# Six-axis collaborative robot arm

**Who needs it**
- Machine builders who want to load, unload and tend their own machines beside people, and will build the arm into those machines.
- They want to teach it by hand and keep it running on site.

**Performance**
- Payload 6 kg, with its centre 200 mm beyond the tool flange, at any reach.
- Reach at least 1,000 mm from the base axis to the tool flange, with the tool pointing straight out.
- Every joint turns 360° each way: three at 180°/s, the three nearest the tool at 300°/s.
- Repeatability 0.1 mm.
- Mass no more than 25 kg without the supply cable, so that it can be lifted onto a machine.

**People and safety**
- With the power off, the arm holds its load anywhere. Locking at standstill, the load sinks less than 30 mm.
- A person can free a joint by hand without power.
- At the tool: a three-position enabling device to IEC 60947-5-8, four keys, a status light visible all round, and force measurement in all six directions, to 200 N and 20 N m.

**What it must fit**
- Tool face ISO 9409-1-50-4-M6.
- A level stand with four M8 bolts on a 132 mm circle and two 8 mm dowels on a 134 mm circle.
- Our controller: 48 V DC, 20 A lasting and 30 A peak, CAN, and a separate brake-release line, all by one cable. It keeps the tool below 2 m/s. After a stop command it cuts the power at standstill, or after 0.8 s at the latest.
- Tools that take 24 V at 4 A.

**Environment and service**
- Indoors up to 40 °C, IP54.
- Each joint's drive can be exchanged on site with hand tools.

**Making it**
- 500 arms a year.
- The maker is a precision machine shop. Its mills have three axes, and assembly is bench work by hand.

## Design

**What the load asks of the shoulder**

I begin with the arm stretched out level. I choose 485 mm from shoulder (J2) to elbow (J3) and 332 mm from there to the wrist bend (J5). With J2 110 mm out from the base axis and 179 mm from J5 to the flange, the reach is 110 + 485 + 332 + 179 = 1,106 mm.

The load can lie 1.206 m from J2, so it asks 6 × 9.81 × 1.206 = 71 N m. The links beyond J2 should come to about 12.3 kg, centred about 0.57 m out, and add 69 N m. J2 must therefore hold just under 140 N m. By the same sum J3 holds about 60, forearm roll (J4) 27 and J5 25. J1 stands upright and J6 turns about the load's centre, so both mainly accelerate.

**Links that pass each other**

A fork at each joint would be stiff, but the links would strike it long before a full turn. I set the links side by side instead. At the elbow the upper arm's axis lies 75 mm to one side of the seam and the forearm's 91.7 mm to the other. That is 166.7 mm between limbs of about 49 and 43 mm radius. The price is twist in the links and a wrist whose axes do not meet.

**Two drives, six times**

Each joint gets a complete cartridge of gear, motor, brake, sensors and board, which can be tested on the bench and exchanged whole. One size throughout would be simpler, but a large gear and motor weigh 1.2 kg more than a small set. Two of those in the wrist would add about 2 × 1.2 × 9.81 × 0.86 = 20 N m at J2, which it doesn't have. So J1 to J3 are large and J4 to J6 small.

Repeatability settles the gear. At 1,106 mm, one arc minute of backlash is already 0.32 mm, which rules out ordinary planetary gears. I buy hollow strain wave units with crossed roller bearings: size 25 at 120:1, rated 140 N m mean and 217 N m repeated, and size 17 at 100:1, where I allow 42 N m lasting and 70 peak. The large flange is Ø107 and just fits a Ø115 barrel.

The large frameless motor has a Ø57 bore and a 23 mm stack. At a lasting 16 kPa of shear it gives 16,000 × π/2 × 0.057² × 0.023 = 1.88 N m. J2 needs about 1.5. Speeds follow from the ratios: 3,600 rpm / 120 is 180°/s, and 5,000 / 100 is 300°/s. J2 at its peak and full speed draws 217 × π / 0.8 / 48 = 18 A, which leaves 12 of the supply's 30 for the rest.

J4 carries forearm, wrist and load on one bearing: about 43 N m of tilt at rest and an estimated 112 when J3 gives its peak. The standard small unit takes 64, so J4 has its own, with Ø60 rollers, for 124 N m.

**Holding without power**

A friction brake on every rotor must be held off by a strong coil all day. I use a spring-loaded Ø5 pin that drops between the claws of a hardened star on the rotor. A small solenoid holds it clear on 0.5 W, and a knob under the cover frees it by hand.

A pin stops dead, so the star is clamped in a slip clutch. With 235 N on two faces at about 16.5 mm radius and friction 0.3, it slips at 2 × 0.3 × 235 × 0.0165 × 120 = 279 N m at the joint. That is twice J2's load and below the gear's momentary 395. J3 has a softer spring, 155 N m, to spare J4's bearing.

The claws cost some sag. If the pin lands on top of one of a large star's four claws, the rotor can turn almost 90° before the next one stops it, which is 0.75° at the joint.

**Knowing the angle, passing the cable**

A steel tube fixed to each output runs back through the rotor to the board. It shields the harness and carries a 19-bit ring beside the rotor's own ring. One count is 12 µrad, or 0.013 mm at 1,106 mm.

External hoses would snag over 720° of travel. The PTFE-lined tubes leave 15 and 9 mm for the cores, which take the twist along each link. J1's slack lies coiled in the base. J6 has no length to twist, so its power and bus pass a Ø12.5 slip ring.

**Shells for three-axis mills**

The shells are 6061-T6. At 500 a year castings would need a pattern for each shape, and every drive's seat would still be machined. I mill the shoulder, elbow and wrist from billet, with 3.8 mm walls round J2 and J3 and 3.2 round J5 and J6.

The two long links can't be hollowed through their openings on these mills, so each becomes a tube with one or two milled ends. The upper arm is a Ø98 × 2.5 tube welded between two identical ends, whose sockets are finished after welding to bring J3 parallel to J2. With J2's clutch slipping the tube sees 280 N m / 17,500 mm³ = 16 MPa, against about 105 for yield beside a weld; the weld's fatigue is still to be worked out. The forearm must stay open for the screws at J4, so its head goes on a spigot in sealant and is drawn up by two M6 × 140 screws.

Eight ABS covers close the barrels. I have them moulded, which keeps eight more sculpted pieces off the mills. Foam gaskets lie under them, and lip seals close the turning gaps.

**The end that people hold**

The tool sleeve carries a bought six-axis force sensor, and the flange is screwed to that sensor alone. A soft foam ring and a rubber ring keep water out without carrying much load past it. The enabling switch and keys sit under a pod on the side, the light ring lies behind the flange, and an M8 socket stands almost opposite the pod.

**Putting it together, and apart**

Motor and clutch are built on the bench and screwed to the gear. Then the slip torque is set, and output, brake and board follow. The cartridges go into their shells, and the links are joined from the base outward with the harness threaded as each goes on. Covers come last.

For service, most drives leave through their covers once the neighbouring link is supported and unscrewed. J1 needs more: its screws are reached from under the base, so the arm comes off its stand, and the shoulder's lid is lifted by two jacking threads. J6's screws lie under the wrist board, so the tool head is emptied first. J4 has no cover on its axis and comes out at its seam, after the forearm.

**Check against the brief**

- Payload: at rest met by J2's motor, 1.8 × 120 × 0.8 = 173 N m against 139.8. Its gear takes 140 as a running mean, with nothing to spare, so the links must be weighed, and lightened if need be. The controller must slow cycles that stay at full reach. In motion met with a limit: with the forearm rolled a quarter turn, J3's full peak would accelerate the load at about 17 m/s², and J5's bearing would see 6 × (9.8 + 17) × 0.39 = 63 N m plus the wrist's own mass, against 64. So the controller is to hold the load to 12 m/s² along J5's axis. The 25 N m that J5 sees at rest, wrist included, then become 25 × (9.8 + 12) / 9.8 = 56. J4's 112 of 124 N m hangs on the same weights; if it grows, J3's peak must be lowered.
- Reach: met, 1,106 mm against 1,000.
- Travel and speeds: met joint by joint. The controller must keep the links from striking each other, and the cores' life in twist is to be tested.
- Repeatability: to be tested.
- Mass: met, about 21 kg against 25.
- Holding: met. J2's clutch holds 280 N m, and 245 after 0.2 mm of wear, against 140. J3's holds 155 against 60, the small ones 58 against 27.
- Sag: missed. If every pin lands on a claw, the load sinks about 36 mm (16 from J2, 9 from J3, 3 from J4, 8 from J5), against 30. With more claws the pins would have too little time to drop in at full speed. J2 and J3 each need a second pin instead, half a claw pitch from the first, which halves their shares: 8 + 5 + 3 + 8 = 24 mm. It costs a solenoid each and a new layout of housing, board and cover posts, and the pins must be pulled in turn: eight at 24 W would take 4 A from a brake line made for 3. J2's clutch holds only twice the load, so when a claw stops the fall it can slip as far again, 8 mm, less what the gear's friction saves. That could make 24 + 8 = 32 mm, and more if the other clutches slip too, so the slip must be worked out first, J5 given a second pin too if the sum stays above 30, and the sag then measured.
- Hand release: met, with the cover off. A loaded joint falls when it is freed, so the arm must be propped or held before the knob is pulled. Second pins will give J2 and J3 two knobs each, to be pulled together.
- Stop within 0.8 s: estimated as met. J2 has 217 − 140 = 77 N m to brake about 16.6 kg m², so 180°/s takes 16.6 × π / 77 = 0.68 s.
- Keys, light and force range: met by the parts chosen. Teaching by hand is to be tested.
- Enabling device: missed. The switch goes off again at 4 mm, but its boot stands only 51.5 − 49 = 2.5 mm above the pod, so a flat hand could keep it on. The boot must grow by at least 1.5 mm.
- Tool face and stand: met, on circles of 50, 132 and 134 mm.
- Supply: met if your controller shares out its 30 A, as two large joints at peak and full speed would take 36, and absorbs the braking energy.
- Tool power, 24 V at 4 A: to be tested. The converter's heat in the closed tool head decides it.
- IP54 and work at 40 °C: to be tested.
- Making: laid out for three-axis mills and the bench; the machine hours for 500 a year must be worked out.
- Exchange on site: met in the layout. J1 is the most awkward, because the arm must come off its stand.

Two weak spots remain. If the mains fail at 2 m/s, J2's clutch takes about 9° to stop the arm, and 12 to 13° when worn. While it slips, J1's bearing sees about 160 + 140 = 300 N m, its full rating. That leaves no margin, so J1 needs a stronger bearing.

With a worn clutch the load runs on 1.206 × 13 × π / 180 = 0.27 m, into anyone who stands there. So while people are within reach, your controller must keep the tool to 0.25 m/s, where the slip adds only 0.27 × (0.25 / 2)² = 0.004 m to the sag. This costs cycle time, and you have yet to agree to it. Before anyone works beside the arm, its blow must be measured on the machine, and the limit lowered if it could do harm.

The second pins, taller boot and stronger bearing aren't in the model that follows yet. They, and a measured sag below 30 mm, hold up its release.

design.py (build123d, millimetres) builds the pieces and their assembly, and ends with product, the parts list, where each made piece names the folder of its shop programs. Its other words: bodies: what moves as one, the first standing still; joins: how the copies of a body hold; joints: a tree, each at 0 in the pose drawn; stops: copies that meet at the end of a range; couples: gears, screws, belts and cables; springs: their two ends; cables: drawn only; order: each copy with the way it comes from, and how far; show: about six seconds of the product at work; stands: false if it is held, hung or bolted down; mounted: what a wall, door or bench holds; yearly: how many are made in a year; spec: the ratings, loads, sizes and flows of such a product; drives: what moves each axis; tools: tool points with their payload. Part 1 of 4:

FILE: design.py
"""Six-axis collaborative arm for 6 kg: machined aluminium shells round three large and three small actuator cartridges."""

import math
from collections import defaultdict
from functools import cache
from typing import NamedTuple

from build123d import *


# ================================================================ axes
J1_HEIGHT = 53  # mounting face to the J1 seam
J2_HEIGHT = 190.5
J2_OUT = 110.25  # J1 axis to J2 axis
J2_SIDE = 69.3  # J1 axis to the J2 seam
UPPER_ARM = 485  # J2 to J3
J4_SIDE = 91.7  # J3 seam to the J4 axis
J4_OUT = 152.2  # J3 axis to the J4 seam
FOREARM = 180
J5_SIDE = 63  # J4 axis to the J5 seam
J6_SIDE = 77  # J5 seam to the J6 axis
J6_OFFSET = 86  # J5 axis to J6 axis
J6_OUT = 87  # J5 axis to the J6 seam
TOOL = 92  # J6 seam to the tool flange
LOAD_OUT = 200  # tool flange to the centre of the rated load
POSE = (-135, 60, -76.5, -1.5, -66.5, 0)
TRAVEL = 360  # each way, on every joint

FACE = 0.4  # each link stops this far short of the seam
LEAD = 0.5  # lead-in chamfer
SLIP = 0.05  # play of a pilot in its seat, and of a bonded fit
EDGE = 0.3  # broken edge of a part that meets a turned shoulder
PRESS = 0.01  # interference of a bearing or an encoder hub on its seat
BOND = 0.02  # play of the wave generator, of the bearings' rings in their seats, and of the tool flange's dowels
DOWEL_GRIP = {3: 0.02, 4: 0.03}
PITCH = {2: 0.4, 3: 0.5, 4: 0.7, 5: 0.8, 6: 1, 8: 0.5, 16: 0.75, 20: 1.5}  # M8, M16 and M20 are the fine threads of sockets and switch
CLEARANCE = {2: 2.4, 3: 3.4, 4: 4.5, 5: 5.5, 6: 6.6, 8: 9}
SCREW_HEAD = {2: (3.8, 1.5), 3: (5.5, 2.5), 4: (7, 3), 5: (8.5, 4), 6: (10, 5)}  # ISO 4762 in 12.9, set with thread locker, which also seals: head and key


# ================================================================ actuators, all of their inside
class Large:
    """J1 to J3. Heights run from the joint's seam into the shell that holds the cartridge."""

    name, barrel_r, special = "Large", 57.5, {}  # special: the pieces that one joint has of its own
    ratio, rated, peak, speed = 120, 140, 217, 180  # the gear sets both: 140 as the mean of its running torque; the motor holds 1.8 N m x 120 x 0.8 = 173 for good
    gear = "hollow strain wave gear unit size 25, 120:1, 140 N m mean, 217 N m repeated and 395 N m momentary, with seals and a crossed roller output bearing for 300 N m of tilt"
    motor = "frameless brushless motor kit 85 x 23, 48 V, 1.8 N m at 14 A, 6 N m peak, 3600 rpm"
    grams = {"circular spline": 470, "roller bearing outer ring": 230, "roller bearing inner ring": 350, "flexspline": 70, "wave generator": 145, "stator": 465, "rotor": 169}
    out_z, flange_d, flange_t, boss_d = -17, 84, 8, 26  # output flange
    inner_d, outer_d, race_z = 74, 90, 7  # crossed roller bearing
    case_d, lug_z, gear_z, pilot_d = 107, 19, 29, 72  # the gear's mounting flange and its rear recess
    cup_d, cam_z, cam_d, cam_flat = 63, 16, 24, 0.8  # flexspline and wave generator
    inner_seal, shaft_seal = (27, 4), (33, 4)  # outside and width: on the cable tube, and on the rotor shaft
    plate_z, rim_z, housing_d = 33, 39, 89.4  # where the bearing plate and the housing's flange end; the housing behind it
    ledge_d, room_d = 91, case_d + 0.4  # the shell's ledge, and its bore, through which the cartridge comes out
    stator_d, stator_bore, stack, coils = 85, 57, (36, 59), (32, 64.5)
    rotor_rim_t = 4.5  # magnets and the iron behind them; this rim reaches over the front bearing's boss
    bearing, journal_d, seat_d, bearing_w, rings, preload = "BEARING 6805", 25, 37, 7, (28.8, 29.3), 60
    front_z, rear_z, floor_z, back_z = 32, 60, 66, 75  # the rotor's bearings; inside and outside of the housing's back
    shaft_d, shaft_bore, tail_d = 28, 20, 23
    disc_d, disc_t, disc_free, disc_h, disc_force = 40, 0.6, 1.6, 1, 235  # the slip clutch's spring, free and as set: the joint slips at 280 N m, and at 245 after 0.2 mm of wear
    nut_d = 33  # the nut that sets it
    tube_d, tube_bore, tube_bearing = 19, 16, ("6706", 30, 37)
    claws, star_tip, pin_r = 4, 29, 28
    track_r, board_r, board_low = 22.5, 44, 34  # the rotor's encoder ring; the board is cut back under the cover's low side
    spacer_r, post_r, lead_r, lead_d = 38, 38, 35, 4.2
    socket_at, brake_socket_at, core_d, grommet = (26, 12), (-17, 21), 2.8, "Large grommet"  # 2.5 mm2 cores
    mount, link, hub, case_screw = (4, 30, 12, 99), (5, 16, 12, 72), (6, 16, 12, 48), (3, 16)  # thread, length, count, circle; each ring grips with 480 N m or more
    dowel, recess_d, wall_t, wall_bore = (4, 12), 104, 8, 60  # in the link that the output turns


class Small:
    """J4 to J6."""

    name, barrel_r, special = "Small", 43, {}
    ratio, rated, peak, speed = 100, 42, 70, 300  # 0.56 N m x 100 x 0.75; the peak is the gear's
    gear = "hollow strain wave gear unit size 17, 100:1, 70 N m repeated and 143 N m momentary, with seals and a crossed roller output bearing for 64 N m of tilt"
    motor = "frameless brushless motor kit 60 x 15, 48 V, 0.56 N m at 6 A, 1.7 N m peak, 5000 rpm"
    grams = {"circular spline": 190, "roller bearing outer ring": 100, "roller bearing inner ring": 110, "flexspline": 25, "wave generator": 52, "stator": 156, "rotor": 65}
    out_z, flange_d, flange_t, boss_d = -10, 66, 6, 18
    inner_d, outer_d, race_z = 46, 63, 8
    case_d, lug_z, gear_z, pilot_d = 79, 18, 26, 54
    cup_d, cam_z, cam_d, cam_flat = 44, 16, 16, 0.5
    inner_seal, shaft_seal = (18, 3), (23, 3)
    plate_z, rim_z, housing_d = 29, 34, 65
    ledge_d, room_d = 67, case_d + 0.4
    stator_d, stator_bore, stack, coils = 60, 40, (34, 49), (30, 53.5)
    rotor_rim_t = 3.5
    bearing, journal_d, seat_d, bearing_w, rings, preload = "BEARING 6803", 17, 26, 5, (19.9, 20.4), 35
    front_z, rear_z, floor_z, back_z = 28, 51, 55, 64
    shaft_d, shaft_bore, tail_d = 19.5, 13, 15
    disc_d, disc_t, disc_free, disc_h, disc_force = 28, 0.4, 1.05, 0.7, 85  # the joint slips at 58 N m
    nut_d = 25
    tube_d, tube_bore, tube_bearing = 12, 10, ("6704", 20, 27)
    claws, star_tip, pin_r = 3, 22.5, 21.5
    track_r, board_r, board_low = 16.5, 33, 33
    spacer_r, post_r, lead_r, lead_d = 28, 30, 26.5, 3.3
    socket_at, brake_socket_at, core_d, grommet = (20, 9), (-13, 15), 2.4, "Grommet"  # 1.5 mm2 cores
    mount, link, hub, case_screw = (3, 25, 8, 73), (4, 12, 6, 53), (4, 12, 12, 30), (3, 12)  # 130 N m or more
    dowel, recess_d, wall_t, wall_bore = (3, 10), 74, 6, 39


class Bend(Large):
    """J3 carries less than half of J2's load. Its clutch slips at 155 N m, which spares J4's bearing."""

    special = {"disc spring": "J3"}
    disc_t, disc_free, disc_h, disc_force = 0.5, 1.4, 0.9, 130


GEAR_PIECES = ("circular spline", "roller bearing outer ring", "lip seal", "roller bearing inner ring", "flexspline", "wave generator", "inner seal")


class Roll(Small):
    """J4 carries forearm, wrist and load on its bearing alone. Its rollers run round the cup, in a ring as wide as the flange, which the mounting screws pass through."""

    special = dict.fromkeys(GEAR_PIECES, "J4")
    gear = "hollow strain wave gear unit size 17, 100:1, 70 N m repeated and 143 N m momentary, with seals and a 60 mm crossed roller output bearing for 124 N m of tilt"
    grams = Small.grams | {"circular spline": 150, "roller bearing outer ring": 130, "roller bearing inner ring": 225}
    roller_d, roller_z, seal_w = 60, 14, 2
    mount, case_screw = (3, 35, *Small.mount[2:]), (3, 25)


PILOT_H, CASE_SINK = 1.5, (5.8, 3.5)  # spigots between the cartridge's parts; sinks of the two screws that keep them together
LEDGE_Z = 5  # the shell's ledge runs from here to the gear's flange
LIP_GRIP = 0.5  # of the two shaft seals
WAVE_H = 1  # the wave spring behind the rear bearing, as fitted
COIL_SETBACK, COIL_EDGE = 2, 1  # the end turns: how far they stand from the stack's bore and rim, and their corners
FRONT_BOSS_T, PLATE_SPIGOT_T, PLATE_WEB_T = 4, 1.5, 2  # the front end turns lie in a channel of the bearing plate: its two walls and its floor
MOTOR_GAP, ROTOR_HUB_T, ROTOR_WEB_T, ROTOR_SEAT = 0.5, 2, 2, 2  # the rotor's hub stops on the shaft's collar, this far behind the front bearing
REAR_BOSS_T, WELL = 4, 5  # the rear bearing stands in a boss inside the coils, and the clutch lies in a well behind it; heights from here on are above the housing's back
CLUTCH_Z, CLUTCH_T, TAIL_FLAT = 0.4 - WELL, 1, 0.6  # the star's two friction discs, and the flat that drives them
STAR_Z, STAR_T, STAR_PLAY, CLAW_W, CLAW_ROOT_R = CLUTCH_Z + CLUTCH_T, 2, 0.12, 6, 3
NUT_T, NUT_PITCH, NUT_LOCK, NUT_HOLE = 4, 0.5, (2, 4), (2, 2)  # the clutch's nut, the set screw that locks it, and its holes for a hook spanner
DISC_BITE = 0.2  # disc and wave springs are drawn this far into what they press
BOARD_SPACER_L, SHIM_D, SHIM_T = 15, 6, 0.5  # the shims under the spacers are chosen, 0.1 to 1 in steps of 0.05, to give the read heads their air gap
BOARD_Z, BOARD_T, AIR_GAP, READ_HEAD = BOARD_SPACER_L + SHIM_T, 1.6, 0.4, (4, 4, 1.6)
BOARD_DOWEL, BOARD_DOWEL_IN, BOARD_DOWEL_AT = (3, 22), 5, 40  # two of them centre the board over the rings: size, depth in the housing, angle
HUB_Z, SHAFT_END, TRACK_TOP = 5, 10, BOARD_Z - READ_HEAD[2] - AIR_GAP  # the shaft's shoulder for the rotor's encoder ring, and the face of both rings
TUBE_BEARING_Z, TUBE_BEARING_W = 8.7, 4  # between the two encoder rings
TUBE_END, TUBE_STEP, LINER_T, LINER_GRIP = BOARD_Z + BOARD_T + 1, 0.3, 0.5, 0.05
WIRE_SPACER_L, WIRE_PLATE_T, WIRE_PLATE_R, TONGUE_W = 8, 3, 10, 8  # the harness's strain relief, above the board
GROMMET, BUS_D, CORE_PITCH = (11, 14, 1.5), 3, 3.1  # hole in the plate, flanges and their thickness; the bus cable lies between the power cores
SLIP_RING_D, SLIP_RING_Z, SLIP_RING_SHAFT, SLIP_RING_GRIP = 12.5, (-4.5, 15), 5, 6  # on J6: its capsule, from the wire plate's underside; its rotor, and how deep that sits in the liner
SLIP_RING_FLANGE, SLIP_RING_CIRCLE, SLIP_RING_SCREW = (24, 1.5), 18, (2, 6)
PIN_D, PIN_L, PIN_STROKE = 5, 15, WELL + STAR_Z + STAR_T + 0.5  # the brake pin, drawn pulled back; it is through the star in 2.5 ms, and a gap takes 3 ms to pass at full speed
STEM_D, STEM_L, PLUNGER_D, PLUNGER_L, ROD_D, KNOB = 2.5, 4, 3.8, 12, 2, (6, 2)  # the knob frees the joint by hand
SPRING_D, SPRING_WIRE, SPRING_L, SPRING_FREE, SPRING_COILS = 4.9, 0.4, 6.5, 11.5, 4  # light where the pin is set and the solenoid is weakest, strong where it is pulled back
BRACKET_X, BRACKET_W, BRACKET_H, BRACKET_R = (-4.3, 3, 10), 20, 10, 2  # outward from the pin: its nose over the star, the edge of the well, its back
BRACKET_FIX, BRACKET_SCREW, BRACKET_DOWEL = (6.5, 7.2), (3, 16), (3, 10)  # the row of dowel and screws, and their spacing
SOLENOID_D, SOLENOID_Z, SOLENOID_H, NECK_D, SOLENOID_FLANGE_T = 13, TRACK_TOP + 1, 16, 8, 1  # its body overhangs the rotor's encoder ring, and stands clear of it on its neck
BRAKE_AT, MOTOR_AT, LEAD_AT = 90, 270, 325  # angles round the housing: brake, motor socket, motor lead
LEAD_D, GUARD_D, GUARD_SEAT = 4.6, 6, 5  # the motor lead's hole, and the sleeve that keeps it from the star
POWER_SOCKET, SOCKET_PITCH = (5, 12), 5.5  # a single pole on each side of the bus socket: each plug passes the cable tube by itself
SOCKET, MOTOR_SOCKET, LEAD_SOCKET, BRAKE_SOCKET = (5, 6, 12), (11, 5, 6), (9, 5, 6), (5, 5, 6)  # each socket with its plug
MOTOR_PINS, POWER_PIN = (3.6, 1.6), 2.4  # pitch and holes of the motor socket; a power socket's hole
SPACER_FLATS, STUD_L, SPACER_THREAD = 5.5, 5, 7  # M3 hexagon spacers and posts
SEAL_T, SEAL_SKIRT, SEAL_FIN, SEAL_LIP, SEAL_SQUEEZE = 1.5, 4, 0.5, (1.4, 0.7), 0.25  # the lip: how deep its tip lies, its thickness

# ================================================================ outer shapes
BLEND = 9  # where a limb grows out of a barrel
SEAM_EDGE = 0.8
FOOT_D, FOOT_H, FLARE_H = 149, 18, 33
RING_FROM, RING_BORE = 44, 109  # the blue ring
BOLT_CIRCLE, BOLT_POCKET = 132, 16  # four M8 to the stand
BASE_ROOM, PLATE_D, PLATE_T, PLATE_SEAT, PLATE_CIRCLE = 98, 120, 3, 3.2, 111
INLET_Z, INLET_FLAT, INLET_W = 16, 63, 32  # the arm cable's socket at the back
NECK_R, NECK_H = 58.5, 10  # the shoulder's neck
TOWER = [(61.7, 25), (61.6, 55), (60.9, 90), (59.6, 140), (59, 215)]  # radius and height of the J1 barrel
WEB = [(0, -14), (136, 90), (110, 193), (0, 183)]  # side view of the web from J1 to J2
WEB_HALF, WEB_UNDER_R, WEB_TOP_R = 55.5, 30, 10
J2_BACK = 62  # J1 axis to the face under the back cover
WINDOW_D, WINDOW_AT = 24, (43, -16, 128)  # cable way from J1 to J2
LID_SEAT, LID_END, LID_ROOT_R = 136.5, 58, 5  # the seat's height on J1, its length towards J2, the round at its end
LID_BEVEL = [(4, 2, 66.5, 62, 63), (19, 7.5, 58, 53.5, 58)]  # height, centre, half axes and half width at the front
LID_HOLE, LID_DOWEL = (-2, 90), (3, 10, 47, 42)  # centre and size, along J1; size, length and place
LID_JACKS, JACK_THREAD, JACK_SINK = (50.5, 30), 4, (5, 10)  # two threads under the top cover, which lift the lid off its dowels and sealant
ARM_SIDE, ARM_R, ARM_END = 75, 49, 130  # seam to the upper arm's axis, its radius, the length of an end
ARM_FLARE = [(0, 52), (30, 51.7), (60, 50.8), (100, 49.4), (ARM_END, ARM_R)]  # length and radius
ARM_LEAN = [(FACE, 0, Large.barrel_r), (25, 0.8, 56.6), (55, 2, 54.6), (140, 3, 50)]  # height in the barrel, how far it has drawn towards the arm, radius
ARM_ROOM, ARM_WAY_L, ARM_POCKET = 96, 106, (1, 103, 21)  # the room under the cover, the limb's bore, and the undercut above the wall: how far off the axis, diameter, height
TUBE_WALL, SPIGOT_L = 2.5, 16  # both long links are a tube on milled ends: the upper arm welded and dressed flush, the forearm screwed
WELD_LIP = 3  # the step that centres the upper arm's tube melts into the root of its weld, so no lap holds acid from the anodising bath
LIMB_DOWEL, LIMB_DOWEL_OUT = (3, 10), 4  # it clocks the forearm's head in a notch of the tube's spigot
ELBOW_CONE = [(0, 56), (40, 54), (95, 50), (J4_OUT - FACE, 46.6)]
ELBOW_NOSE = 2  # chamfer round the J4 seam
ELBOW_LEDGE, ELBOW_ROOM, ELBOW_ROOM_L, ELBOW_WAY = 11, 92, 66, 113  # thickness of J4's ledge, and the room round its motor
ELBOW_RELIEF = 88  # undercuts before and behind the land that centres J4's gear
HEAD_END = 75  # J5 axis to the forearm's tube
HEAD_TAPER = [(0, 41.9), (40, 42.4), (HEAD_END, Small.barrel_r)]
HEAD_LEAN = [(height, shift, Small.barrel_r) for height, shift in ((FACE, 0), (30, 1.2), (60, 4), (140, 14))]
HEAD_ROOM, HEAD_LIMB_D, HEAD_WAY_D = 72, 75, 36
HEAD_POCKETS = [(2, 78, 40, Small.wall_t - Small.out_z), (20, 56, 28, 28)]  # the undercut above its wall, and the one that opens it into the limb: how far off the axis, diameter, height, floor
HEAD_WINDOW = (27, 48, 15, 93)  # likewise; under the cover, it cuts the lip of the limb's bore back to a land of 1.5
ROOT_T, ROOT_SCREW = 10, (4, 16)  # the forearm's wall at J4, and its screws, which are driven before the head goes on
TIE_SCREW, TIE_AT, TIE_SINK, HEAD_WEB = (6, 140), (7, 25), 11, 9  # two screws draw the head to that wall, through its cover's opening
WRIST_R, WRIST_NECK_R, WRIST_THROAT, WRIST_BLEND = 42.9, 41.5, 5, 15
NECK_WAY_D, NECK_WAY_AT = 18, (-13, 100)  # cable way from J5 to J6
NECK_POCKETS = [(17, 74, 26), (22, 65, 46), (26, 57, 56)]  # undercuts from each barrel hollow the neck: how far off its axis, diameter, height

# tool head: heights from the J6 seam, X towards the buttons
SLEEVE_END, SLEEVE_BORES, SENSOR_Z = 76, (65, 80), 50
SLEEVE_LEDGE, SLEEVE_ROOM = 8, 81  # the sensor's seat, and the undercut below it
SENSOR_D, SENSOR_COLLAR, SENSOR_FLANGE_T, SENSOR_CIRCLE = 56.6, (59, 2), 6, 72.5
SENSOR_DOWEL, SENSOR_SLOT = (3, 10), 0.6  # two locate each face of the sensor: one in a hole, the other in a radial slot with this much travel
SENSOR_PLAY = 0.3  # of its rim in the sleeve and its boss in the flange, which only lead it onto the dowels
SENSOR_NOTCHES = [(8, 30), (154, 16)]  # angle and width: its flange passes switch, socket and the leads that are plugged already
SENSOR_SEAL, SENSOR_SEAL_SQUEEZE = (2.7, 4.5), (0.3, 0.7)  # across and along
LIGHT_H, LIGHT_SKIRT, LIGHT_SEAT, LIGHT_BORE = 4.4, 0.8, 82.4, 80.4  # sensor and lamp board pass through it
BEZEL_D, BEZEL_Z, BEZEL_T = 85, 81.8, 2.7
ISO_CIRCLE, ISO_SPIGOT, ISO_RECESS, ISO_PIN = 50, 63, 31.5, 6  # ISO 9409-1-50-4-M6
FLANGE_SCREWS, FLANGE_SINK = (67.5, 112.5, 247.5, 292.5), (8, 5.2)
WRIST_BOARD_R, WRIST_SPACER_L, WRIST_SOCKET_R = 31.5, 8, 20
LAMP_BOARD_R, LAMP_SPACER_R, LAMP_SPACER_L = (29.8, 39.2), 34.5, 15
POD_R, POD_W, POD_L, POD_Z, POD_CORNER, POD_WALL = 49, 64, 31, 59.5, 5, 1.8
POD_SCREWS, POD_SEAT = (13.5, 11.3), 43.5  # half spacings; height of the heads' seats
KEY_D, KEY_AT, KEY_SPACING, ENABLE_D = 10, 31, 14, 20
KEYPAD_T, KEY_BRIM, KEYPAD_WAY = 1, 1, (8.5, 24, POD_Z)  # the hole for its plug, which the keypad shuts: size, angle, height
ENABLE_H, ENABLE_CROWN, ENABLE_WALL, ENABLE_TOP_T, ENABLE_BRIM_D, ENABLE_SQUEEZE = 7.5, 1, 1, 2, 25, 0.3  # a boot over the switch, its brim clamped by the pod
SWITCH_FLAT, SWITCH_THREAD, SWITCH_COLLAR, SWITCH_BODY = 42, (16, 3.5), (17.5, 2), (14.5, 12)  # the enabling switch: its seat, then sizes and lengths
SWITCH_PLUNGER, SWITCH_TRAVEL = (11, 11.5), 4  # off, on at half way, off again when squeezed home
TOOL_SOCKET_AT, TOOL_SOCKET_Z, TOOL_SOCKET_FLAT = 150, 69, 42.4
LAMP_NOTCH_AT, LAMP_LEAD_AT = 163, 285  # the lamp board's lead rises at the first, and lies slack round the sensor as far as its socket


class Cover(NamedTuple):
    """A bevelled cover on a sloping face. X runs up the slope; widths are as seen along the joint's axis."""

    slope: float  # the rim lies in one plane
    rim: tuple  # radius every 15 degrees from the high side; the last holds for the rest
    height: float
    flat: tuple  # centre and half axes of the flat top
    screw_r: float
    feet: tuple  # where the low boss and the two high ones stand on their posts
    opening: tuple  # centre and size of the bore that its skirt goes into


ELBOW_COVER = Cover(34, (57, 57, 56.8), 11, (-9, 37.5, 41), Large.post_r, (-19, 11), (0, Large.room_d))
ARM_COVER = Cover(36, (55, 54.5, 53.4, 52.4, 51.9, 51.8, 51.7, 51.8, 52, 52.3, 52.6, 52.9), 10, (-6, 36, 40), Large.post_r, (-25, 10), (0, ARM_ROOM))
FOREARM_COVER = Cover(27, (59, 56.4, 51.4, 47.7, 45.5, 43.5, 41.9, 40.6, 39.8, 39.2, 38.8), 8, (0, 30, 30), Small.post_r, (-15, 5), (0, HEAD_ROOM))
J5_COVER = Cover(23, (47.8, 46.2, 43.6, 42.3, 42.2), 9, (-4, 29, 29), Small.post_r, (-17, -2), (0, Small.room_d))
J6_COVER = Cover(23, (65, 59, 50.2, 44.5, 42.3, 42.2), 9, (-4, 29, 29), Small.post_r, (-16, -1), (0, Small.room_d))
TOP_COVER = Cover(22, (60, 59, 56.5, 54, 52.5), 5.5, (0, 44, 43), Large.post_r, (-16, 4), LID_HOLE)
BACK_COVER = Cover(0, (56.8,), 8, (0, 46, 46), Large.post_r, (-1.3, -1.3), (0, Large.room_d))
ARM_CUT, ELBOW_CUT, HEAD_CUT, J5_CUT, J6_CUT, TOP_CUT = 85, 104, 76, 101, 100, 156  # where each cover's face crosses its axis
BACK_CUT = J2_SIDE + J2_BACK
COVER_WALL, COVER_BAND, GROOVE, DRAFT = 2.4, 1.2, (4.5, 1, 0.4), 1  # the groove: its distance from the flat's edge, width, depth
BOSS_D, BOSS_FLOOR, SINK_D, POST_ANGLES, COVER_SCREW = 10, 2, 6.4, (180, 60, 300), (3, 8)
SKIRT_L, SKIRT_T, SKIRT_PLAY = 3, 1.4, 0.3  # it centres the cover and takes a knock
GASKET_T, GASKET_SET, GASKET_W = 2, 1.3, 2.5  # closed-cell EPDM foam: as cut, as squeezed, width

# ================================================================ frames
# A barrel's frame has its origin on the seam and Z into the barrel; under a sloping cover, X runs towards the link's other end.
FLIP = Rot(180, 0, 0)
UPRIGHT = (Align.CENTER, Align.CENTER, Align.MIN)
HANGING = (Align.CENTER, Align.CENTER, Align.MAX)
J2_IN_SHOULDER = Plane((J2_OUT, J2_SIDE, J2_HEIGHT - J1_HEIGHT), x_dir=(0, 0, 1), z_dir=(0, -1, 0))
J4_IN_ELBOW = Plane((J4_OUT, 0, J4_SIDE), x_dir=(0, 0, 1), z_dir=(-1, 0, 0))
HEAD_IN_FOREARM = Plane((-J5_SIDE, 0, FOREARM), x_dir=(0, 0, -1), z_dir=(1, 0, 0))
J6_IN_WRIST = Plane((J6_OFFSET, J6_OUT, J6_SIDE), x_dir=(-1, 0, 0), z_dir=(0, -1, 0))
J1_IN_BASE = Plane(Pos(0, 0, J1_HEIGHT) * FLIP)


def polar(r, angle):
    return r * math.cos(math.radians(angle)), r * math.sin(math.radians(angle))


def ring_of(count, circle, start=0):
    return [polar(circle / 2, start + 360 * k / count) for k in range(count)]


def sloping(height, slope, frame=Plane.XY):
    """The plane that crosses the frame's Z at this height and rises along its X."""
    return Plane(frame.location * Pos(0, 0, height) * Rot(0, -slope, 0))


def from_front(z, frame=Plane.XY):
    """The face at this height that looks towards the seam."""
    return Plane(frame.location * Pos(0, 0, z) * FLIP)


def radial(angle, r, z):
    """The face that looks outward from the Z axis."""
    return Plane((*polar(r, angle), z), x_dir=(0, 0, 1), z_dir=(*polar(1, angle), 0))


def limb_end(length, side):
    return Plane((length, 0, side), x_dir=(0, 1, 0), z_dir=(1, 0, 0))


LID_PLANE = sloping(LID_SEAT, TOP_COVER.slope)
LID_T = (TOP_CUT - LID_SEAT) * math.cos(math.radians(TOP_COVER.slope))


# ================================================================ features that many pieces share
class Holes(NamedTuple):
    """Holes sunk into the face at. kind: drill, flat (flat bottom), ream, or tap."""

    at: Plane
    points: list
    d: float
    depth: float
    kind: str = "drill"
    blind: bool = False

    @property
    def drilled(self):
        """Size and depth of the drill that goes first."""
        if self.kind == "tap":
            return self.d - PITCH[self.d], self.depth + self.blind * 2 * PITCH[self.d]
        return (round(self.d - 0.2, 1), self.depth + self.blind) if self.kind == "ream" else (self.d, self.depth)


class Bore(NamedTuple):
    """A stepped bore sunk into the face at: (diameter, depth), with a third figure where the step has a lead-in."""

    at: Plane
    steps: list

    @property
    def corners(self):
        corners, top = [(0, 0)], 0
        for d, depth, *lead in self.steps:
            corners += [(d / 2 + lead[0], -top), (d / 2, -top - lead[0])] if lead else [(d / 2, -top)]
            corners, top = corners + [(d / 2, -depth)], depth
        return corners + [(0, -top)]


def chamfered(corners):
    """Corners (r, z) or (r, z, chamfer) of a closed outline, as plain points."""
    points = []
    for before, (r, z, *cut), after in zip(corners[-1:] + corners[:-1], corners, corners[1:] + corners[:1]):
        for other in (before, after) if cut else ():
            step = cut[0] / math.dist(other[:2], (r, z))
            points.append((r + (other[0] - r) * step, z + (other[1] - z) * step))
        points += [] if cut else [(r, z)]
    return points


def half_section(corners, at=Plane.XY):
    """The sketch that is revolved about the Z axis of at."""
    with BuildSketch(Plane(at.origin, x_dir=at.x_dir, z_dir=-at.y_dir)) as sketch:
        with BuildLine():
            Polyline(chamfered(corners), close=True)
        make_face()
    return sketch.sketch


def band(inner_r, outer_r, low, high, inside=(), outside=()):
    return [(inner_r, low, *inside), (outer_r, low, *outside), (outer_r, high, *outside), (inner_r, high, *inside)]


def hollow(*bores):
    for bore in bores:
        revolve(half_section(bore.corners, bore.at), Axis(bore.at.origin, bore.at.z_dir), mode=Mode.SUBTRACT)


def sink(*patterns):
    for holes in patterns:
        with Locations(holes.at), Locations(*holes.points):
            Cylinder(holes.d / 2, holes.depth, align=HANGING, mode=Mode.SUBTRACT)
            if holes.blind and holes.kind in ("tap", "ream"):
                d, depth = holes.drilled
                Cylinder(d / 2, depth, align=HANGING, mode=Mode.SUBTRACT)
                if holes.kind == "ream":
                    with Locations((0, 0, -depth)):
                        Cone(0, d / 2, 0.3 * d, align=HANGING, mode=Mode.SUBTRACT)


def turned(corners, *patterns):
    """A turned piece with its holes."""
    with BuildPart() as piece:
        revolve(half_section(corners), Axis.Z)
        sink(*patterns)
    return piece.part


def mount_points(size):
    return ring_of(*size.mount[2:], 180 / size.mount[2])


def case_points(size):
    return ring_of(2, size.mount[3])


def link_points(size):
    return ring_of(*size.link[2:], 180 / size.link[2])


def hub_points(size):
    return ring_of(*size.hub[2:])


def dowel_point(size):
    return [(size.link[3] / 2, 0)]


def post_points(r):
    return [polar(r, angle) for angle in POST_ANGLES]


def wall_z(size):
    """The inner face of the wall that is screwed to an output flange."""
    return size.wall_t - size.out_z


# ---- a shell's seat for a cartridge, which comes in through the cover's opening
def seat_bore(size, frame=Plane.XY):
    """The gap seal's track, and the ledge."""
    return Bore(from_front(FACE, frame), [(size.case_d, LEDGE_Z - FACE, LEAD), (size.ledge_d, size.lug_z - FACE, LEAD)])


def seat_threads(size, frame=Plane.XY):
    return Holes(from_front(LEDGE_Z, frame), mount_points(size), size.mount[0], size.lug_z - LEDGE_Z, "tap")


def rear_bore(d, floor, top, frame=Plane.XY):
    return Bore(frame.offset(top), [(d, top - floor)])


def pocket(off, d, height, floor, frame=Plane.XY):
    """An undercut in a barrel's room, so far off its axis towards the limb."""
    return Bore(Plane(frame.location * Pos(off, 0, floor + height)), [(d, height)])


def seat_room(size, top, frame=Plane.XY):
    """Its last step centres the gear's flange."""
    return Bore(frame.offset(top), [(size.room_d, top - size.gear_z), (size.case_d, top - size.lug_z)])


# ---- a link's socket for an output flange
def socket_bore(size):
    pilot_from = -size.out_z - 5
    return Bore(from_front(FACE), [(size.recess_d, pilot_from - FACE, LEAD), (size.flange_d, -size.out_z - FACE, LEAD), (size.wall_bore, wall_z(size) - FACE)])


def socket_corners(size):
    """The same socket as part of a turned outline, from its wall's inner face to the seam."""
    pilot_from = -size.out_z - 5
    return [(size.wall_bore / 2, wall_z(size)), (size.wall_bore / 2, -size.out_z), (size.flange_d / 2, -size.out_z), (size.flange_d / 2, pilot_from, LEAD), (size.recess_d / 2, pilot_from), (size.recess_d / 2, FACE, LEAD)]


def socket_holes(size, post_r=None, frame=Plane.XY, wall_t=None):
    face, wall_t = from_front(-size.out_z, frame), wall_t or size.wall_t
    holes = [Holes(face, link_points(size), CLEARANCE[size.link[0]], wall_t), Holes(face, dowel_point(size), size.dowel[0] + SLIP, wall_t, "ream")]
    return holes + ([Holes(face, post_points(post_r), 3, wall_t, "tap")] if post_r else [])


# ================================================================ the skin
def limb_section(rows, height):
    """Half section of a limb that leaves its barrel along X at this height."""
    with BuildSketch(Plane((0, 0, height), x_dir=(1, 0, 0), z_dir=(0, 1, 0))) as sketch:
        with BuildLine():
            Spline(rows)
            Polyline(rows[0], (rows[0][0], 0), (rows[-1][0], 0), rows[-1])
        make_face()
    return sketch.sketch


def bend_skin(rows, side, cut, slope, lean=()):
    """A barrel with a limb blended into its flank, cut off on the slope for its cover."""
    with BuildPart() as skin:
        if lean:
            for height, shift, radius in lean:
                with BuildSketch(Plane((shift, 0, height), x_dir=(-1, 0, 0), z_dir=(0, 0, 1))):
                    Circle(radius)
            loft()
        else:
            with Locations((0, 0, FACE)):
                Cylinder(Large.barrel_r, side + 2 * Large.barrel_r, align=UPRIGHT, rotation=(0, 0, 180))
        revolve(limb_section(rows, side), Axis((0, 0, side), (1, 0, 0)))
        fillet(skin.edges(Select.NEW), BLEND)
        split(bisect_by=sloping(cut, slope), keep=Keep.BOTTOM)
    return skin.part


@cache
def arm_end_skin():
    return bend_skin(ARM_FLARE, ARM_SIDE, ARM_CUT, ARM_COVER.slope, ARM_LEAN)


@cache
def head_skin():
    return bend_skin(HEAD_TAPER, J5_SIDE, HEAD_CUT, FOREARM_COVER.slope, HEAD_LEAN)


@cache
def elbow_skin():
    with BuildPart() as skin:
        add(bend_skin(ELBOW_CONE, J4_SIDE, ELBOW_CUT, ELBOW_COVER.slope))
        chamfer(skin.faces().sort_by(Axis.X)[-1].edges(), ELBOW_NOSE)
    return skin.part


@cache
def wrist_skin():
    """Two barrels on skew axes, and the neck between them, which is fuller in the throat."""
    with BuildPart() as skin:
        for barrel in (Plane.XY, J6_IN_WRIST):
            with Locations(barrel.offset(FACE)):
                Cylinder(WRIST_R, J5_CUT + 60, align=UPRIGHT, rotation=(0, 0, 180))
        with BuildSketch(Plane.YZ):
            with Locations((0, J6_SIDE - WRIST_THROAT)):
                Ellipse(WRIST_NECK_R, WRIST_NECK_R + WRIST_THROAT)
        with BuildSketch(Plane.YZ.offset(J6_OFFSET)):
            with Locations((WRIST_THROAT, J6_SIDE)):
                Ellipse(WRIST_NECK_R + WRIST_THROAT, WRIST_NECK_R)
        loft(ruled=True)
        fillet(skin.edges(Select.NEW), WRIST_BLEND)
        split(bisect_by=sloping(J5_CUT, J5_COVER.slope), keep=Keep.BOTTOM)
        split(bisect_by=sloping(J6_CUT, J6_COVER.slope, J6_IN_WRIST), keep=Keep.BOTTOM)
    return skin.part


@cache
def shoulder_skin():
    """The J1 barrel, the J2 barrel and the web between them, with the lid still on."""
    with BuildPart() as web:
        with BuildSketch(Plane.XZ):
            Polygon(*WEB, align=None)
        extrude(amount=WEB_HALF, both=True)
        long_edges = web.edges().filter_by(lambda edge: abs(edge.tangent_at(0).X) > 0.7).sort_by(Axis.Z)
        fillet(long_edges[:2], WEB_UNDER_R)
        fillet(long_edges[2:], WEB_TOP_R)
    with BuildPart() as skin:
        with BuildSketch(Plane.XZ) as section:
            with BuildLine():
                flank = Spline([(-r, z) for r, z in TOWER])
                Polyline(flank @ 0, (-NECK_R, NECK_H), (-NECK_R, -30), (0, -30), (0, TOWER[-1][1]), flank @ 1)
            make_face()
            fillet(section.vertices().sort_by_distance((-NECK_R, NECK_H))[0], BLEND + 3)
        revolve(axis=Axis.Z)
        add(web.part)
        fillet(skin.edges(Select.NEW), BLEND)
        with Locations(J2_IN_SHOULDER.offset(FACE)):
            Cylinder(Large.barrel_r, 2 * J2_SIDE, align=UPRIGHT, rotation=(0, 0, -90))
        fillet(skin.edges(Select.NEW), BLEND)
        split(bisect_by=J2_IN_SHOULDER.offset(BACK_CUT), keep=Keep.BOTTOM)
        split(bisect_by=sloping(TOP_CUT, TOP_COVER.slope), keep=Keep.BOTTOM)
        split(bisect_by=Plane.XY.offset(FACE), keep=Keep.TOP)
    return skin.part


# ================================================================ base
BASE_TOP, REBATE_R = J1_HEIGHT - FACE, BASE_ROOM / 2 + GASKET_W + 0.5
BASE_OUTLINE = [
    (PLATE_D / 2, 0), (FOOT_D / 2, 0, LEAD), (FOOT_D / 2, FOOT_H), (Large.barrel_r, FLARE_H), (Large.barrel_r, RING_FROM),
    ((RING_BORE - SLIP) / 2, RING_FROM), ((RING_BORE - SLIP) / 2, BASE_TOP, LEAD),
    *[(r, J1_HEIGHT - z, *lead) for r, z, *lead in socket_corners(Large)[::-1]],
    (BASE_ROOM / 2, J1_HEIGHT - wall_z(Large)), (BASE_ROOM / 2, PLATE_SEAT + GASKET_SET), (REBATE_R, PLATE_SEAT + GASKET_SET), (REBATE_R, PLATE_SEAT), (PLATE_D / 2, PLATE_SEAT),
]
INLET = radial(90, INLET_FLAT, INLET_Z)
PLATE_POINTS = ring_of(4, PLATE_CIRCLE, 20)
BASE_HOLES = [
    *socket_holes(Large, frame=J1_IN_BASE),
    Holes(Plane.XY.offset(FOOT_H), ring_of(4, BOLT_CIRCLE, 45), CLEARANCE[8], FOOT_H),
    Holes(from_front(0), ring_of(2, BOLT_CIRCLE + 2), 8, 9, "ream", True),  # for the stand's dowels
    Holes(from_front(PLATE_SEAT), PLATE_POINTS, 3, 7, "tap", True),
    Holes(INLET, [(0, 0)], 20, INLET_FLAT - BASE_ROOM / 2 + 1.5, "tap"),
]


def make_base():
    with BuildPart() as base:
        revolve(half_section(BASE_OUTLINE), Axis.Z)
        with BuildSketch(Plane.XY.offset(FOOT_H)):
            with PolarLocations(BOLT_CIRCLE / 2 + 10, 4, 45):
                SlotCenterToCenter(20, BOLT_POCKET)
        extrude(amount=FLARE_H, mode=Mode.SUBTRACT)
        with Locations(INLET):
            Box(2 * FLARE_H, INLET_W, FOOT_D / 2 - INLET_FLAT, align=UPRIGHT, mode=Mode.SUBTRACT)
        sink(*BASE_HOLES)
    return base.part


RING_OUTLINE = [(RING_BORE / 2, RING_FROM, LEAD), (Large.barrel_r, RING_FROM), (Large.barrel_r, BASE_TOP, SEAM_EDGE), (RING_BORE / 2, BASE_TOP)]


def make_base_ring():
    return turned(RING_OUTLINE)


PLATE_R, COUNTERSINK_D = PLATE_D / 2 - 0.3, 6.8  # for ISO 10642 M3


def make_base_plate():
    """Shuts the base from below."""
    with BuildPart() as plate:
        Cylinder(PLATE_R, PLATE_T, align=UPRIGHT)
        with Locations(from_front(0)), Locations(*PLATE_POINTS):
            CounterSinkHole(CLEARANCE[3] / 2, COUNTERSINK_D / 2, counter_sink_angle=90)
    return plate.part


def make_base_gasket():
    return turned(band(BASE_ROOM / 2, BASE_ROOM / 2 + GASKET_W, 0, GASKET_T))


# ================================================================ shells
LID_PINS = [(LID_DOWEL[2], side * LID_DOWEL[3]) for side in (1, -1)]
SHOULDER_BORES = [bore for frame, top in ((Plane.XY, TOWER[-1][1]), (J2_IN_SHOULDER, BACK_CUT)) for bore in (seat_bore(Large, frame), seat_room(Large, top, frame))]
SHOULDER_HOLES = [
    seat_threads(Large), seat_threads(Large, J2_IN_SHOULDER),
    Holes(LID_PLANE, LID_PINS, LID_DOWEL[0] - DOWEL_GRIP[LID_DOWEL[0]], LID_DOWEL[1] / 2, "ream", True),
    Holes(Plane(WINDOW_AT, x_dir=(0, 1, 0), z_dir=(-1, 0, 0)), [(0, 0)], WINDOW_D, 20, "flat"),
]


def lid_room(gap=0.0):
    """All that lies above the lid's seat."""
    with BuildPart() as room:
        Box(200, 200, 100, align=(Align.MAX, Align.CENTER, Align.MIN))
        fillet(room.edges().filter_by(Axis.Y).group_by(Axis.Z)[0].sort_by(Axis.X)[-1], LID_ROOT_R)
    return Pos(LID_END - gap, 0, 0) * room.part


@cache
def shoulder_outside():
    with BuildPart() as shoulder:
        add(shoulder_skin())
        add(LID_PLANE.location * lid_room(), mode=Mode.SUBTRACT)
    return shoulder.part


def make_shoulder():
    with BuildPart() as shoulder:
        add(shoulder_outside())
        hollow(*SHOULDER_BORES)
        sink(*SHOULDER_HOLES)
    return shoulder.part


LID_BORE = Bore(Plane(LID_PLANE.location.inverse() * Pos(LID_HOLE[0], 0, TOP_CUT + 20)), [(LID_HOLE[1], TOP_CUT - LID_SEAT + 40)])
JACK_POINTS = [(LID_JACKS[0], side * LID_JACKS[1]) for side in (1, -1)]
LID_HOLES = [
    Holes(from_front(0), LID_PINS, LID_DOWEL[0] + SLIP, LID_DOWEL[1] / 2 + 0.5, "ream", True),
    Holes(Plane.XY.offset(LID_T), JACK_POINTS, *JACK_SINK, "flat", True), Holes(Plane.XY.offset(LID_T - JACK_SINK[1]), JACK_POINTS, JACK_THREAD, LID_T - JACK_SINK[1], "tap"),
]


@cache
def lid_skin():
    with BuildPart() as lid:
        for height, centre, long, wide, front in LID_BEVEL:
            with BuildSketch(Plane.XY.offset(height)):
                with BuildLine():
                    back = EllipticalCenterArc((centre, 0), long, wide, start_angle=90, arc_size=180)
                    Polyline(back @ 1, (LID_END + 5, -front), (LID_END + 5, front), back @ 0)
                make_face()
        loft(ruled=True)
        extrude(lid.faces().sort_by(Axis.Z)[0], amount=LID_BEVEL[0][0] + 1)
        add(LID_PLANE.location.inverse() * shoulder_skin(), mode=Mode.INTERSECT)
        add(lid_room(0.1), mode=Mode.INTERSECT)
    return lid.part


def make_shoulder_lid():
    with BuildPart() as lid:
        add(lid_skin())
        hollow(LID_BORE)
        sink(*LID_HOLES)
    return lid.part


def tube_seat(radius, length):
    return (2 * radius - TUBE_WALL, length, LEAD)


def limb_dowel(end, radius):
    """The dowel's hole in the floor of a tube's seat, on the side away from the cover."""
    d, length = LIMB_DOWEL
    return Holes(end.offset(-SPIGOT_L), [(0, TUBE_WALL / 2 + d / 2 + 0.1 - radius)], d - DOWEL_GRIP[d], length - LIMB_DOWEL_OUT, "ream", True)

ARM_LIMB = limb_end(ARM_END, ARM_SIDE)
ARM_END_BORES = [socket_bore(Large), rear_bore(ARM_ROOM, wall_z(Large), ARM_SIDE + Large.barrel_r), Bore(ARM_LIMB, [tube_seat(ARM_R, WELD_LIP), (2 * (ARM_R - TUBE_WALL), ARM_WAY_L)])]
ARM_END_UNDERCUT = pocket(*ARM_POCKET, wall_z(Large))
ARM_END_HOLES = socket_holes(Large, Large.post_r)


def make_arm_end():
    """The welding jig clocks both ends by their roughed sockets. These are finished after welding, in one clamping, which sets J3 parallel to J2."""
    with BuildPart() as end:
        add(arm_end_skin())
        hollow(*ARM_END_BORES, ARM_END_UNDERCUT)
        sink(*ARM_END_HOLES)
    return end.part


def spigot_corners(radius, z, way, length):
    """A tube's end at z, with the spigot that centres it; from the outside in."""
    spigot_r, tip = radius - TUBE_WALL / 2 - SLIP, z + way * (length - 0.5)
    return [(radius, z), (spigot_r, z), (spigot_r, tip, LEAD), (radius - TUBE_WALL, tip)]


ARM_TUBE_OUTLINE = spigot_corners(ARM_R, 0, -1, WELD_LIP)[::-1] + spigot_corners(ARM_R, UPPER_ARM - 2 * ARM_END, 1, WELD_LIP)


def make_arm_tube():
    """Welded right through with 5356 filler, which anodises to the shade of 6061; dressed flush and bead-blasted. The link holds no steel in the bath, and drains by both ends."""
    return turned(ARM_TUBE_OUTLINE)


# No cover lies on J4's axis: its cartridge goes in from the seam, and is plugged through the elbow's cover
ELBOW_BORES = [
    seat_bore(Large), seat_room(Large, J4_SIDE + Large.barrel_r),
    Bore(from_front(FACE, J4_IN_ELBOW), [(Small.case_d, Small.rim_z - FACE, LEAD), (Small.ledge_d, ELBOW_WAY - FACE, LEAD)]),
]
ELBOW_UNDERCUT = Bore(from_front(Small.rim_z + ELBOW_LEDGE, J4_IN_ELBOW), [(ELBOW_ROOM, ELBOW_ROOM_L)])
ELBOW_RELIEFS = [Bore(from_front(low, J4_IN_ELBOW), [(ELBOW_RELIEF, high - low)]) for low, high in ((LEDGE_Z, Small.lug_z), (Small.gear_z, Small.rim_z))]
ELBOW_HOLES = [seat_threads(Large), Holes(from_front(Small.rim_z, J4_IN_ELBOW), mount_points(Small), Small.mount[0], ELBOW_LEDGE, "tap")]


def make_elbow():
    with BuildPart() as elbow:
        add(elbow_skin())
        hollow(*ELBOW_BORES, ELBOW_UNDERCUT, *ELBOW_RELIEFS)
        sink(*ELBOW_HOLES)
    return elbow.part


ROOT_Z, FOREARM_TUBE_END = ROOT_T - Small.out_z, (Small.barrel_r, FOREARM - HEAD_END, 1)
TIE_POINTS, TIE_SEAT = [(TIE_AT[0], side * TIE_AT[1]) for side in (1, -1)], TIE_SCREW[1] + 0.5 - Small.out_z
FOREARM_TUBE_OUTLINE = [(Small.wall_bore / 2, ROOT_Z), *socket_corners(Small)[1:], (Small.barrel_r, FACE, SEAM_EDGE), *spigot_corners(*FOREARM_TUBE_END, SPIGOT_L), (Small.barrel_r - TUBE_WALL, ROOT_Z)]
FOREARM_TUBE_HOLES = [*socket_holes(Small, wall_t=ROOT_T), Holes(from_front(-Small.out_z), TIE_POINTS, TIE_SCREW[0], ROOT_T, "tap")]
FOREARM_TUBE_NOTCH = Plane((-Small.barrel_r, 0, FOREARM - HEAD_END + SPIGOT_L - LIMB_DOWEL_OUT), x_dir=(0, 0, 1), z_dir=(-1, 0, 0))  # the middle of its round end
NOTCH_W = LIMB_DOWEL[0] + SLIP


def make_forearm_tube():
    with BuildPart() as tube:
        revolve(half_section(FOREARM_TUBE_OUTLINE), Axis.Z)
        sink(*FOREARM_TUBE_HOLES)
        with BuildSketch(FOREARM_TUBE_NOTCH):
            with Locations((LIMB_DOWEL_OUT / 2, 0)):
                SlotCenterToCenter(LIMB_DOWEL_OUT, NOTCH_W)
        extrude(amount=-TUBE_WALL - 1, mode=Mode.SUBTRACT)
    return tube.part


HEAD_LIMB, WEB_X = limb_end(HEAD_END, J5_SIDE), FOREARM - TIE_SEAT + HEAD_WEB
HEAD_BORES = [
    socket_bore(Small), rear_bore(HEAD_ROOM, wall_z(Small), J5_SIDE + Small.barrel_r),
    Bore(HEAD_LIMB, [tube_seat(Small.barrel_r, SPIGOT_L), (HEAD_LIMB_D, HEAD_END - WEB_X), (HEAD_WAY_D, HEAD_END - HEAD_ROOM / 2 + 6)]),
]
HEAD_UNDERCUTS, HEAD_RELIEF = [pocket(*sizes) for sizes in HEAD_POCKETS], pocket(*HEAD_WINDOW)
HEAD_HOLES, HEAD_DOWEL = socket_holes(Small, Small.post_r), limb_dowel(HEAD_LIMB, Small.barrel_r)
TIE_HOLES = [
    Holes(Plane((HEAD_ROOM / 4, 0, J5_SIDE), x_dir=(0, 0, 1), z_dir=(-1, 0, 0)), TIE_POINTS, TIE_SINK, WEB_X - HEAD_WEB - HEAD_ROOM / 4, "flat", True),
    Holes(Plane((WEB_X, 0, J5_SIDE), x_dir=(0, 0, 1), z_dir=(1, 0, 0)), TIE_POINTS, CLEARANCE[TIE_SCREW[0]], HEAD_WEB),
]


def make_forearm_head():
    with BuildPart() as head:
        add(head_skin())
        hollow(*HEAD_BORES, *HEAD_UNDERCUTS, HEAD_RELIEF)
        sink(*HEAD_HOLES, HEAD_DOWEL, *TIE_HOLES)
    return head.part


WRIST_BORES = [bore for frame, cut in ((Plane.XY, J5_CUT), (J6_IN_WRIST, J6_CUT)) for bore in (seat_bore(Small, frame), seat_room(Small, cut + 30, frame))]
WRIST_UNDERCUTS = [
    [pocket(off, d, height, middle - height / 2, frame) for off, d, height in NECK_POCKETS]
    for frame, middle in ((Plane.XY, J6_SIDE - WRIST_THROAT / 2), (J6_IN_WRIST, J6_OUT - WRIST_THROAT / 2))
]
WRIST_HOLES = [
    seat_threads(Small), seat_threads(Small, J6_IN_WRIST),
    Holes(Plane((30, *NECK_WAY_AT), x_dir=(0, 1, 0), z_dir=(-1, 0, 0)), [(0, 0)], NECK_WAY_D, 34, "flat"),
]


def make_wrist_link():
    with BuildPart() as wrist:
        add(wrist_skin())
        hollow(*WRIST_BORES, *WRIST_UNDERCUTS[0], *WRIST_UNDERCUTS[1])
        sink(*WRIST_HOLES)
    return wrist.part


# ================================================================ covers
def oval_points(cover, share, inset=0.0):
    """An outline of the bevel, in the sloping face's own plane: share 0 is the rim, 1 the edge of the flat."""
    stretch = 1 / math.cos(math.radians(cover.slope))
    centre, long, wide = cover.flat
    points = []
    for step in range(-12, 12):
        c, s = polar(1, 15 * step)
        rim = Vector(c * stretch, s) * cover.rim[min(abs(step), len(cover.rim) - 1)]
        top = Vector((centre + long * c) * stretch + (cover.height - COVER_BAND) * math.tan(math.radians(cover.slope)), wide * s)
        point = rim + (top - rim) * share
        points.append(point - point.normalized() * inset)
    return points


def oval(cover, share, inset=0.0, lift=0.0):
    """That outline at its height on the cover, lifted along the joint's axis."""
    rise = (cover.height - COVER_BAND) * (1 - (1 - share) ** 1.25)
    with BuildSketch(sloping(lift, cover.slope).offset(rise)) as sketch:
        with BuildLine():
            Spline(oval_points(cover, share, inset), periodic=True)
        make_face()
    return sketch.sketch


def upright(cover, length):
    """A length square to the sloping face, measured along the joint's axis."""
    return length / math.cos(math.radians(cover.slope))


def skirt_line(cover, inset, lift):
    """The opening's edge, on the slope."""
    centre, r = cover.opening[0], cover.opening[1] / 2 - inset
    with BuildSketch(sloping(lift, cover.slope)) as sketch:
        with Locations((upright(cover, centre), 0)):
            Ellipse(upright(cover, r), r)
    return sketch.sketch


@cache
def cover_solids(cover):
    """The outer body, the room inside it, what skirt and bosses show below the seat, and what is sunk from outside."""
    seat, top = upright(cover, GASKET_SET), upright(cover, GASKET_SET + COVER_BAND)
    with BuildPart() as outer:
        loft([oval(cover, share, lift=top) for share in (0, 0.5, 1)])
        extrude(oval(cover, 0, lift=seat), amount=top - seat, dir=(0, 0, 1))
    feet = [(x, y, cover.feet[x > 0]) for x, y in post_points(cover.screw_r)]
    taper = 30 * math.tan(math.radians(DRAFT))
    with BuildPart() as ribs:
        for inset, spread, mode in ((SKIRT_PLAY, taper, Mode.ADD), (SKIRT_PLAY + SKIRT_T, -taper, Mode.SUBTRACT)):
            loft([skirt_line(cover, inset, -SKIRT_L), skirt_line(cover, inset - spread, 30 - SKIRT_L)], ruled=True, mode=mode)
        with Locations(*feet):
            Cone(BOSS_D / 2, BOSS_D / 2 + taper, 30, align=UPRIGHT)
    with BuildPart() as room:
        loft([oval(cover, share, 1, top - upright(cover, COVER_WALL)) for share in (0, 0.5, 1)])
        add(ribs.part, mode=Mode.SUBTRACT)
    with BuildPart() as bosses:
        add(ribs.part)
        split(bisect_by=sloping(seat, cover.slope), keep=Keep.BOTTOM)
    distance, width, depth = GROOVE
    with BuildPart() as sunk:
        floor = top - upright(cover, depth)
        extrude(oval(cover, 1, distance, floor) - oval(cover, 1, distance + width, floor), amount=2, dir=(0, 0, 1))
        with Locations(*feet):
            Cylinder(CLEARANCE[3] / 2, BOSS_FLOOR, align=UPRIGHT)
            with Locations((0, 0, BOSS_FLOOR)):
                Cone(SINK_D / 2, SINK_D / 2 + taper, 30, align=UPRIGHT)
    return outer.part, room.part, bosses.part, sunk.part


def cover_piece(cover):
    outer, room, bosses, sunk = cover_solids(cover)
    with BuildPart() as piece:
        add(outer)
        add(bosses)
        add(sunk, mode=Mode.SUBTRACT)
        add(room, mode=Mode.SUBTRACT)
    return piece.part


def gasket_piece(cover):
    with BuildPart() as gasket:
        with BuildSketch():
            for inset, mode in ((0.1, Mode.ADD), (0.1 + GASKET_W, Mode.SUBTRACT)):
                with BuildLine():
                    Spline(oval_points(cover, 0, inset), periodic=True)
                make_face(mode=mode)
        extrude(amount=GASKET_T)
    return gasket.part


def make_arm_cover(): return cover_piece(ARM_COVER)
def make_elbow_cover(): return cover_piece(ELBOW_COVER)
def make_forearm_cover(): return cover_piece(FOREARM_COVER)
def make_j5_cover(): return cover_piece(J5_COVER)
def make_j6_cover(): return cover_piece(J6_COVER)
def make_top_cover(): return cover_piece(TOP_COVER)
def make_back_cover(): return cover_piece(BACK_COVER)
def make_arm_gasket(): return gasket_piece(ARM_COVER)
def make_elbow_gasket(): return gasket_piece(ELBOW_COVER)
def make_forearm_gasket(): return gasket_piece(FOREARM_COVER)
def make_j5_gasket(): return gasket_piece(J5_COVER)
def make_j6_gasket(): return gasket_piece(J6_COVER)
def make_top_gasket(): return gasket_piece(TOP_COVER)
def make_back_gasket(): return gasket_piece(BACK_COVER)


# ================================================================ the actuators' made pieces
def race_face(size):
    return size.out_z + size.flange_t


def tube_seat_r(size):
    return size.tube_d / 2 - TUBE_STEP


def output_flange_outline(size):
    rim, boss, tube_r, face = (size.flange_d - SLIP) / 2, (size.boss_d - SLIP) / 2, tube_seat_r(size) + SLIP / 2, race_face(size)
    return [(size.tube_bore / 2, size.out_z, LEAD), (rim, size.out_z, LEAD), (rim, face, LEAD), (boss, face), (boss, face + 4, LEAD), (tube_r, face + 4, LEAD), (tube_r, size.out_z + 2), (size.tube_bore / 2, size.out_z + 2)]


def output_flange_holes(size):
    face = from_front(size.out_z)
    return [Holes(face, hub_points(size), CLEARANCE[size.hub[0]], size.flange_t), Holes(face, link_points(size), size.link[0], size.flange_t, "tap"), Holes(face, dowel_point(size), size.dowel[0] - DOWEL_GRIP[size.dowel[0]], size.flange_t, "ream")]


def cable_tube_outline(size):
    """It shields the harness from the rotor, and brings the joint's angle back to the board. The gear's inner seal runs on it, on a hardened, plunge-ground track."""
    low, high, seat, body = size.out_z + 2, size.back_z + TUBE_END, tube_seat_r(size), size.tube_d / 2
    first, second = race_face(size) + 4.5, size.back_z + SHAFT_END - 0.5
    return [(size.tube_bore / 2, low), (seat, low, 0.2), (seat, first), (body, first + 1), (body, second - 1), (seat, second), (seat, high, 0.2), (size.tube_bore / 2, high, 0.2)]


def lip_r(size):
    """The shoulder that touches a rotor bearing's outer ring only; the shaft seal sits in the front one."""
    return size.shaft_seal[0] / 2


def plate_channel(size):
    """The room for the front end turns: its inner and outer radius, its floor and its mouth."""
    return size.seat_d / 2 + FRONT_BOSS_T, size.stator_d / 2 - PLATE_SPIGOT_T, size.gear_z + PLATE_WEB_T, size.plate_z + PILOT_H


def bearing_plate_outline(size):
    front, rim, (boss, room, floor, mouth) = size.gear_z - PILOT_H + 0.1, size.case_d / 2 - 0.3, plate_channel(size)
    pilot, spigot, seat, top = (size.pilot_d - SLIP) / 2, size.stator_d / 2, (size.seat_d + BOND) / 2, size.front_z + size.bearing_w
    return [
        (lip_r(size), front, EDGE), (pilot, front, LEAD), (pilot, size.gear_z), (rim, size.gear_z), (rim, size.plate_z), (spigot, size.plate_z),
        (spigot, mouth, LEAD), (room, mouth), (room, floor), (boss, floor), (boss, top),
        (seat, top, LEAD), (seat, size.front_z), (lip_r(size), size.front_z),
    ]


def bearing_plate_holes(size):
    face, depth = Plane.XY.offset(size.plate_z), size.plate_z - size.gear_z
    return [Holes(face, mount_points(size), CLEARANCE[size.mount[0]], depth), Holes(face, case_points(size), CLEARANCE[3], depth)]


def coil_room(size):
    """The channel round the rear bearing's boss: its inner and outer radius."""
    return size.seat_d / 2 + REAR_BOSS_T, (size.stator_d + SLIP) / 2 - 1


def motor_housing_outline(size):
    """The rear bearing floats in its seat, on a wave spring."""
    bore, rim, cup, seat = (size.stator_d + SLIP) / 2, size.case_d / 2 - 0.3, size.housing_d / 2, (size.seat_d + BOND) / 2
    lip_z, well_r, well_z, (boss, room) = size.rear_z + size.bearing_w + WAVE_H, size.pin_r + BRACKET_X[1], size.back_z - WELL, coil_room(size)
    return [
        (bore, size.plate_z, LEAD), (rim, size.plate_z), (rim, size.rim_z), (cup, size.rim_z), (cup, size.back_z, LEAD),
        (well_r, size.back_z), (well_r, well_z), (lip_r(size), well_z), (lip_r(size), lip_z), (seat, lip_z), (seat, size.rear_z, LEAD),
        (boss, size.rear_z), (boss, size.floor_z), (room, size.floor_z), (room, size.stack[1]), (bore, size.stack[1]),
    ]


def board_dowel_points(size):
    return ring_of(2, 2 * size.spacer_r, BOARD_DOWEL_AT)


BRACKET_SCREWS, BRACKET_PIN = [(BRACKET_FIX[0], side * BRACKET_FIX[1]) for side in (1, -1)], [(BRACKET_FIX[0], 0)]


def brake_place(size):
    """On the housing's back, under the pin; X points outward."""
    return Pos(*polar(size.pin_r, BRAKE_AT), size.back_z) * Rot(0, 0, BRAKE_AT)
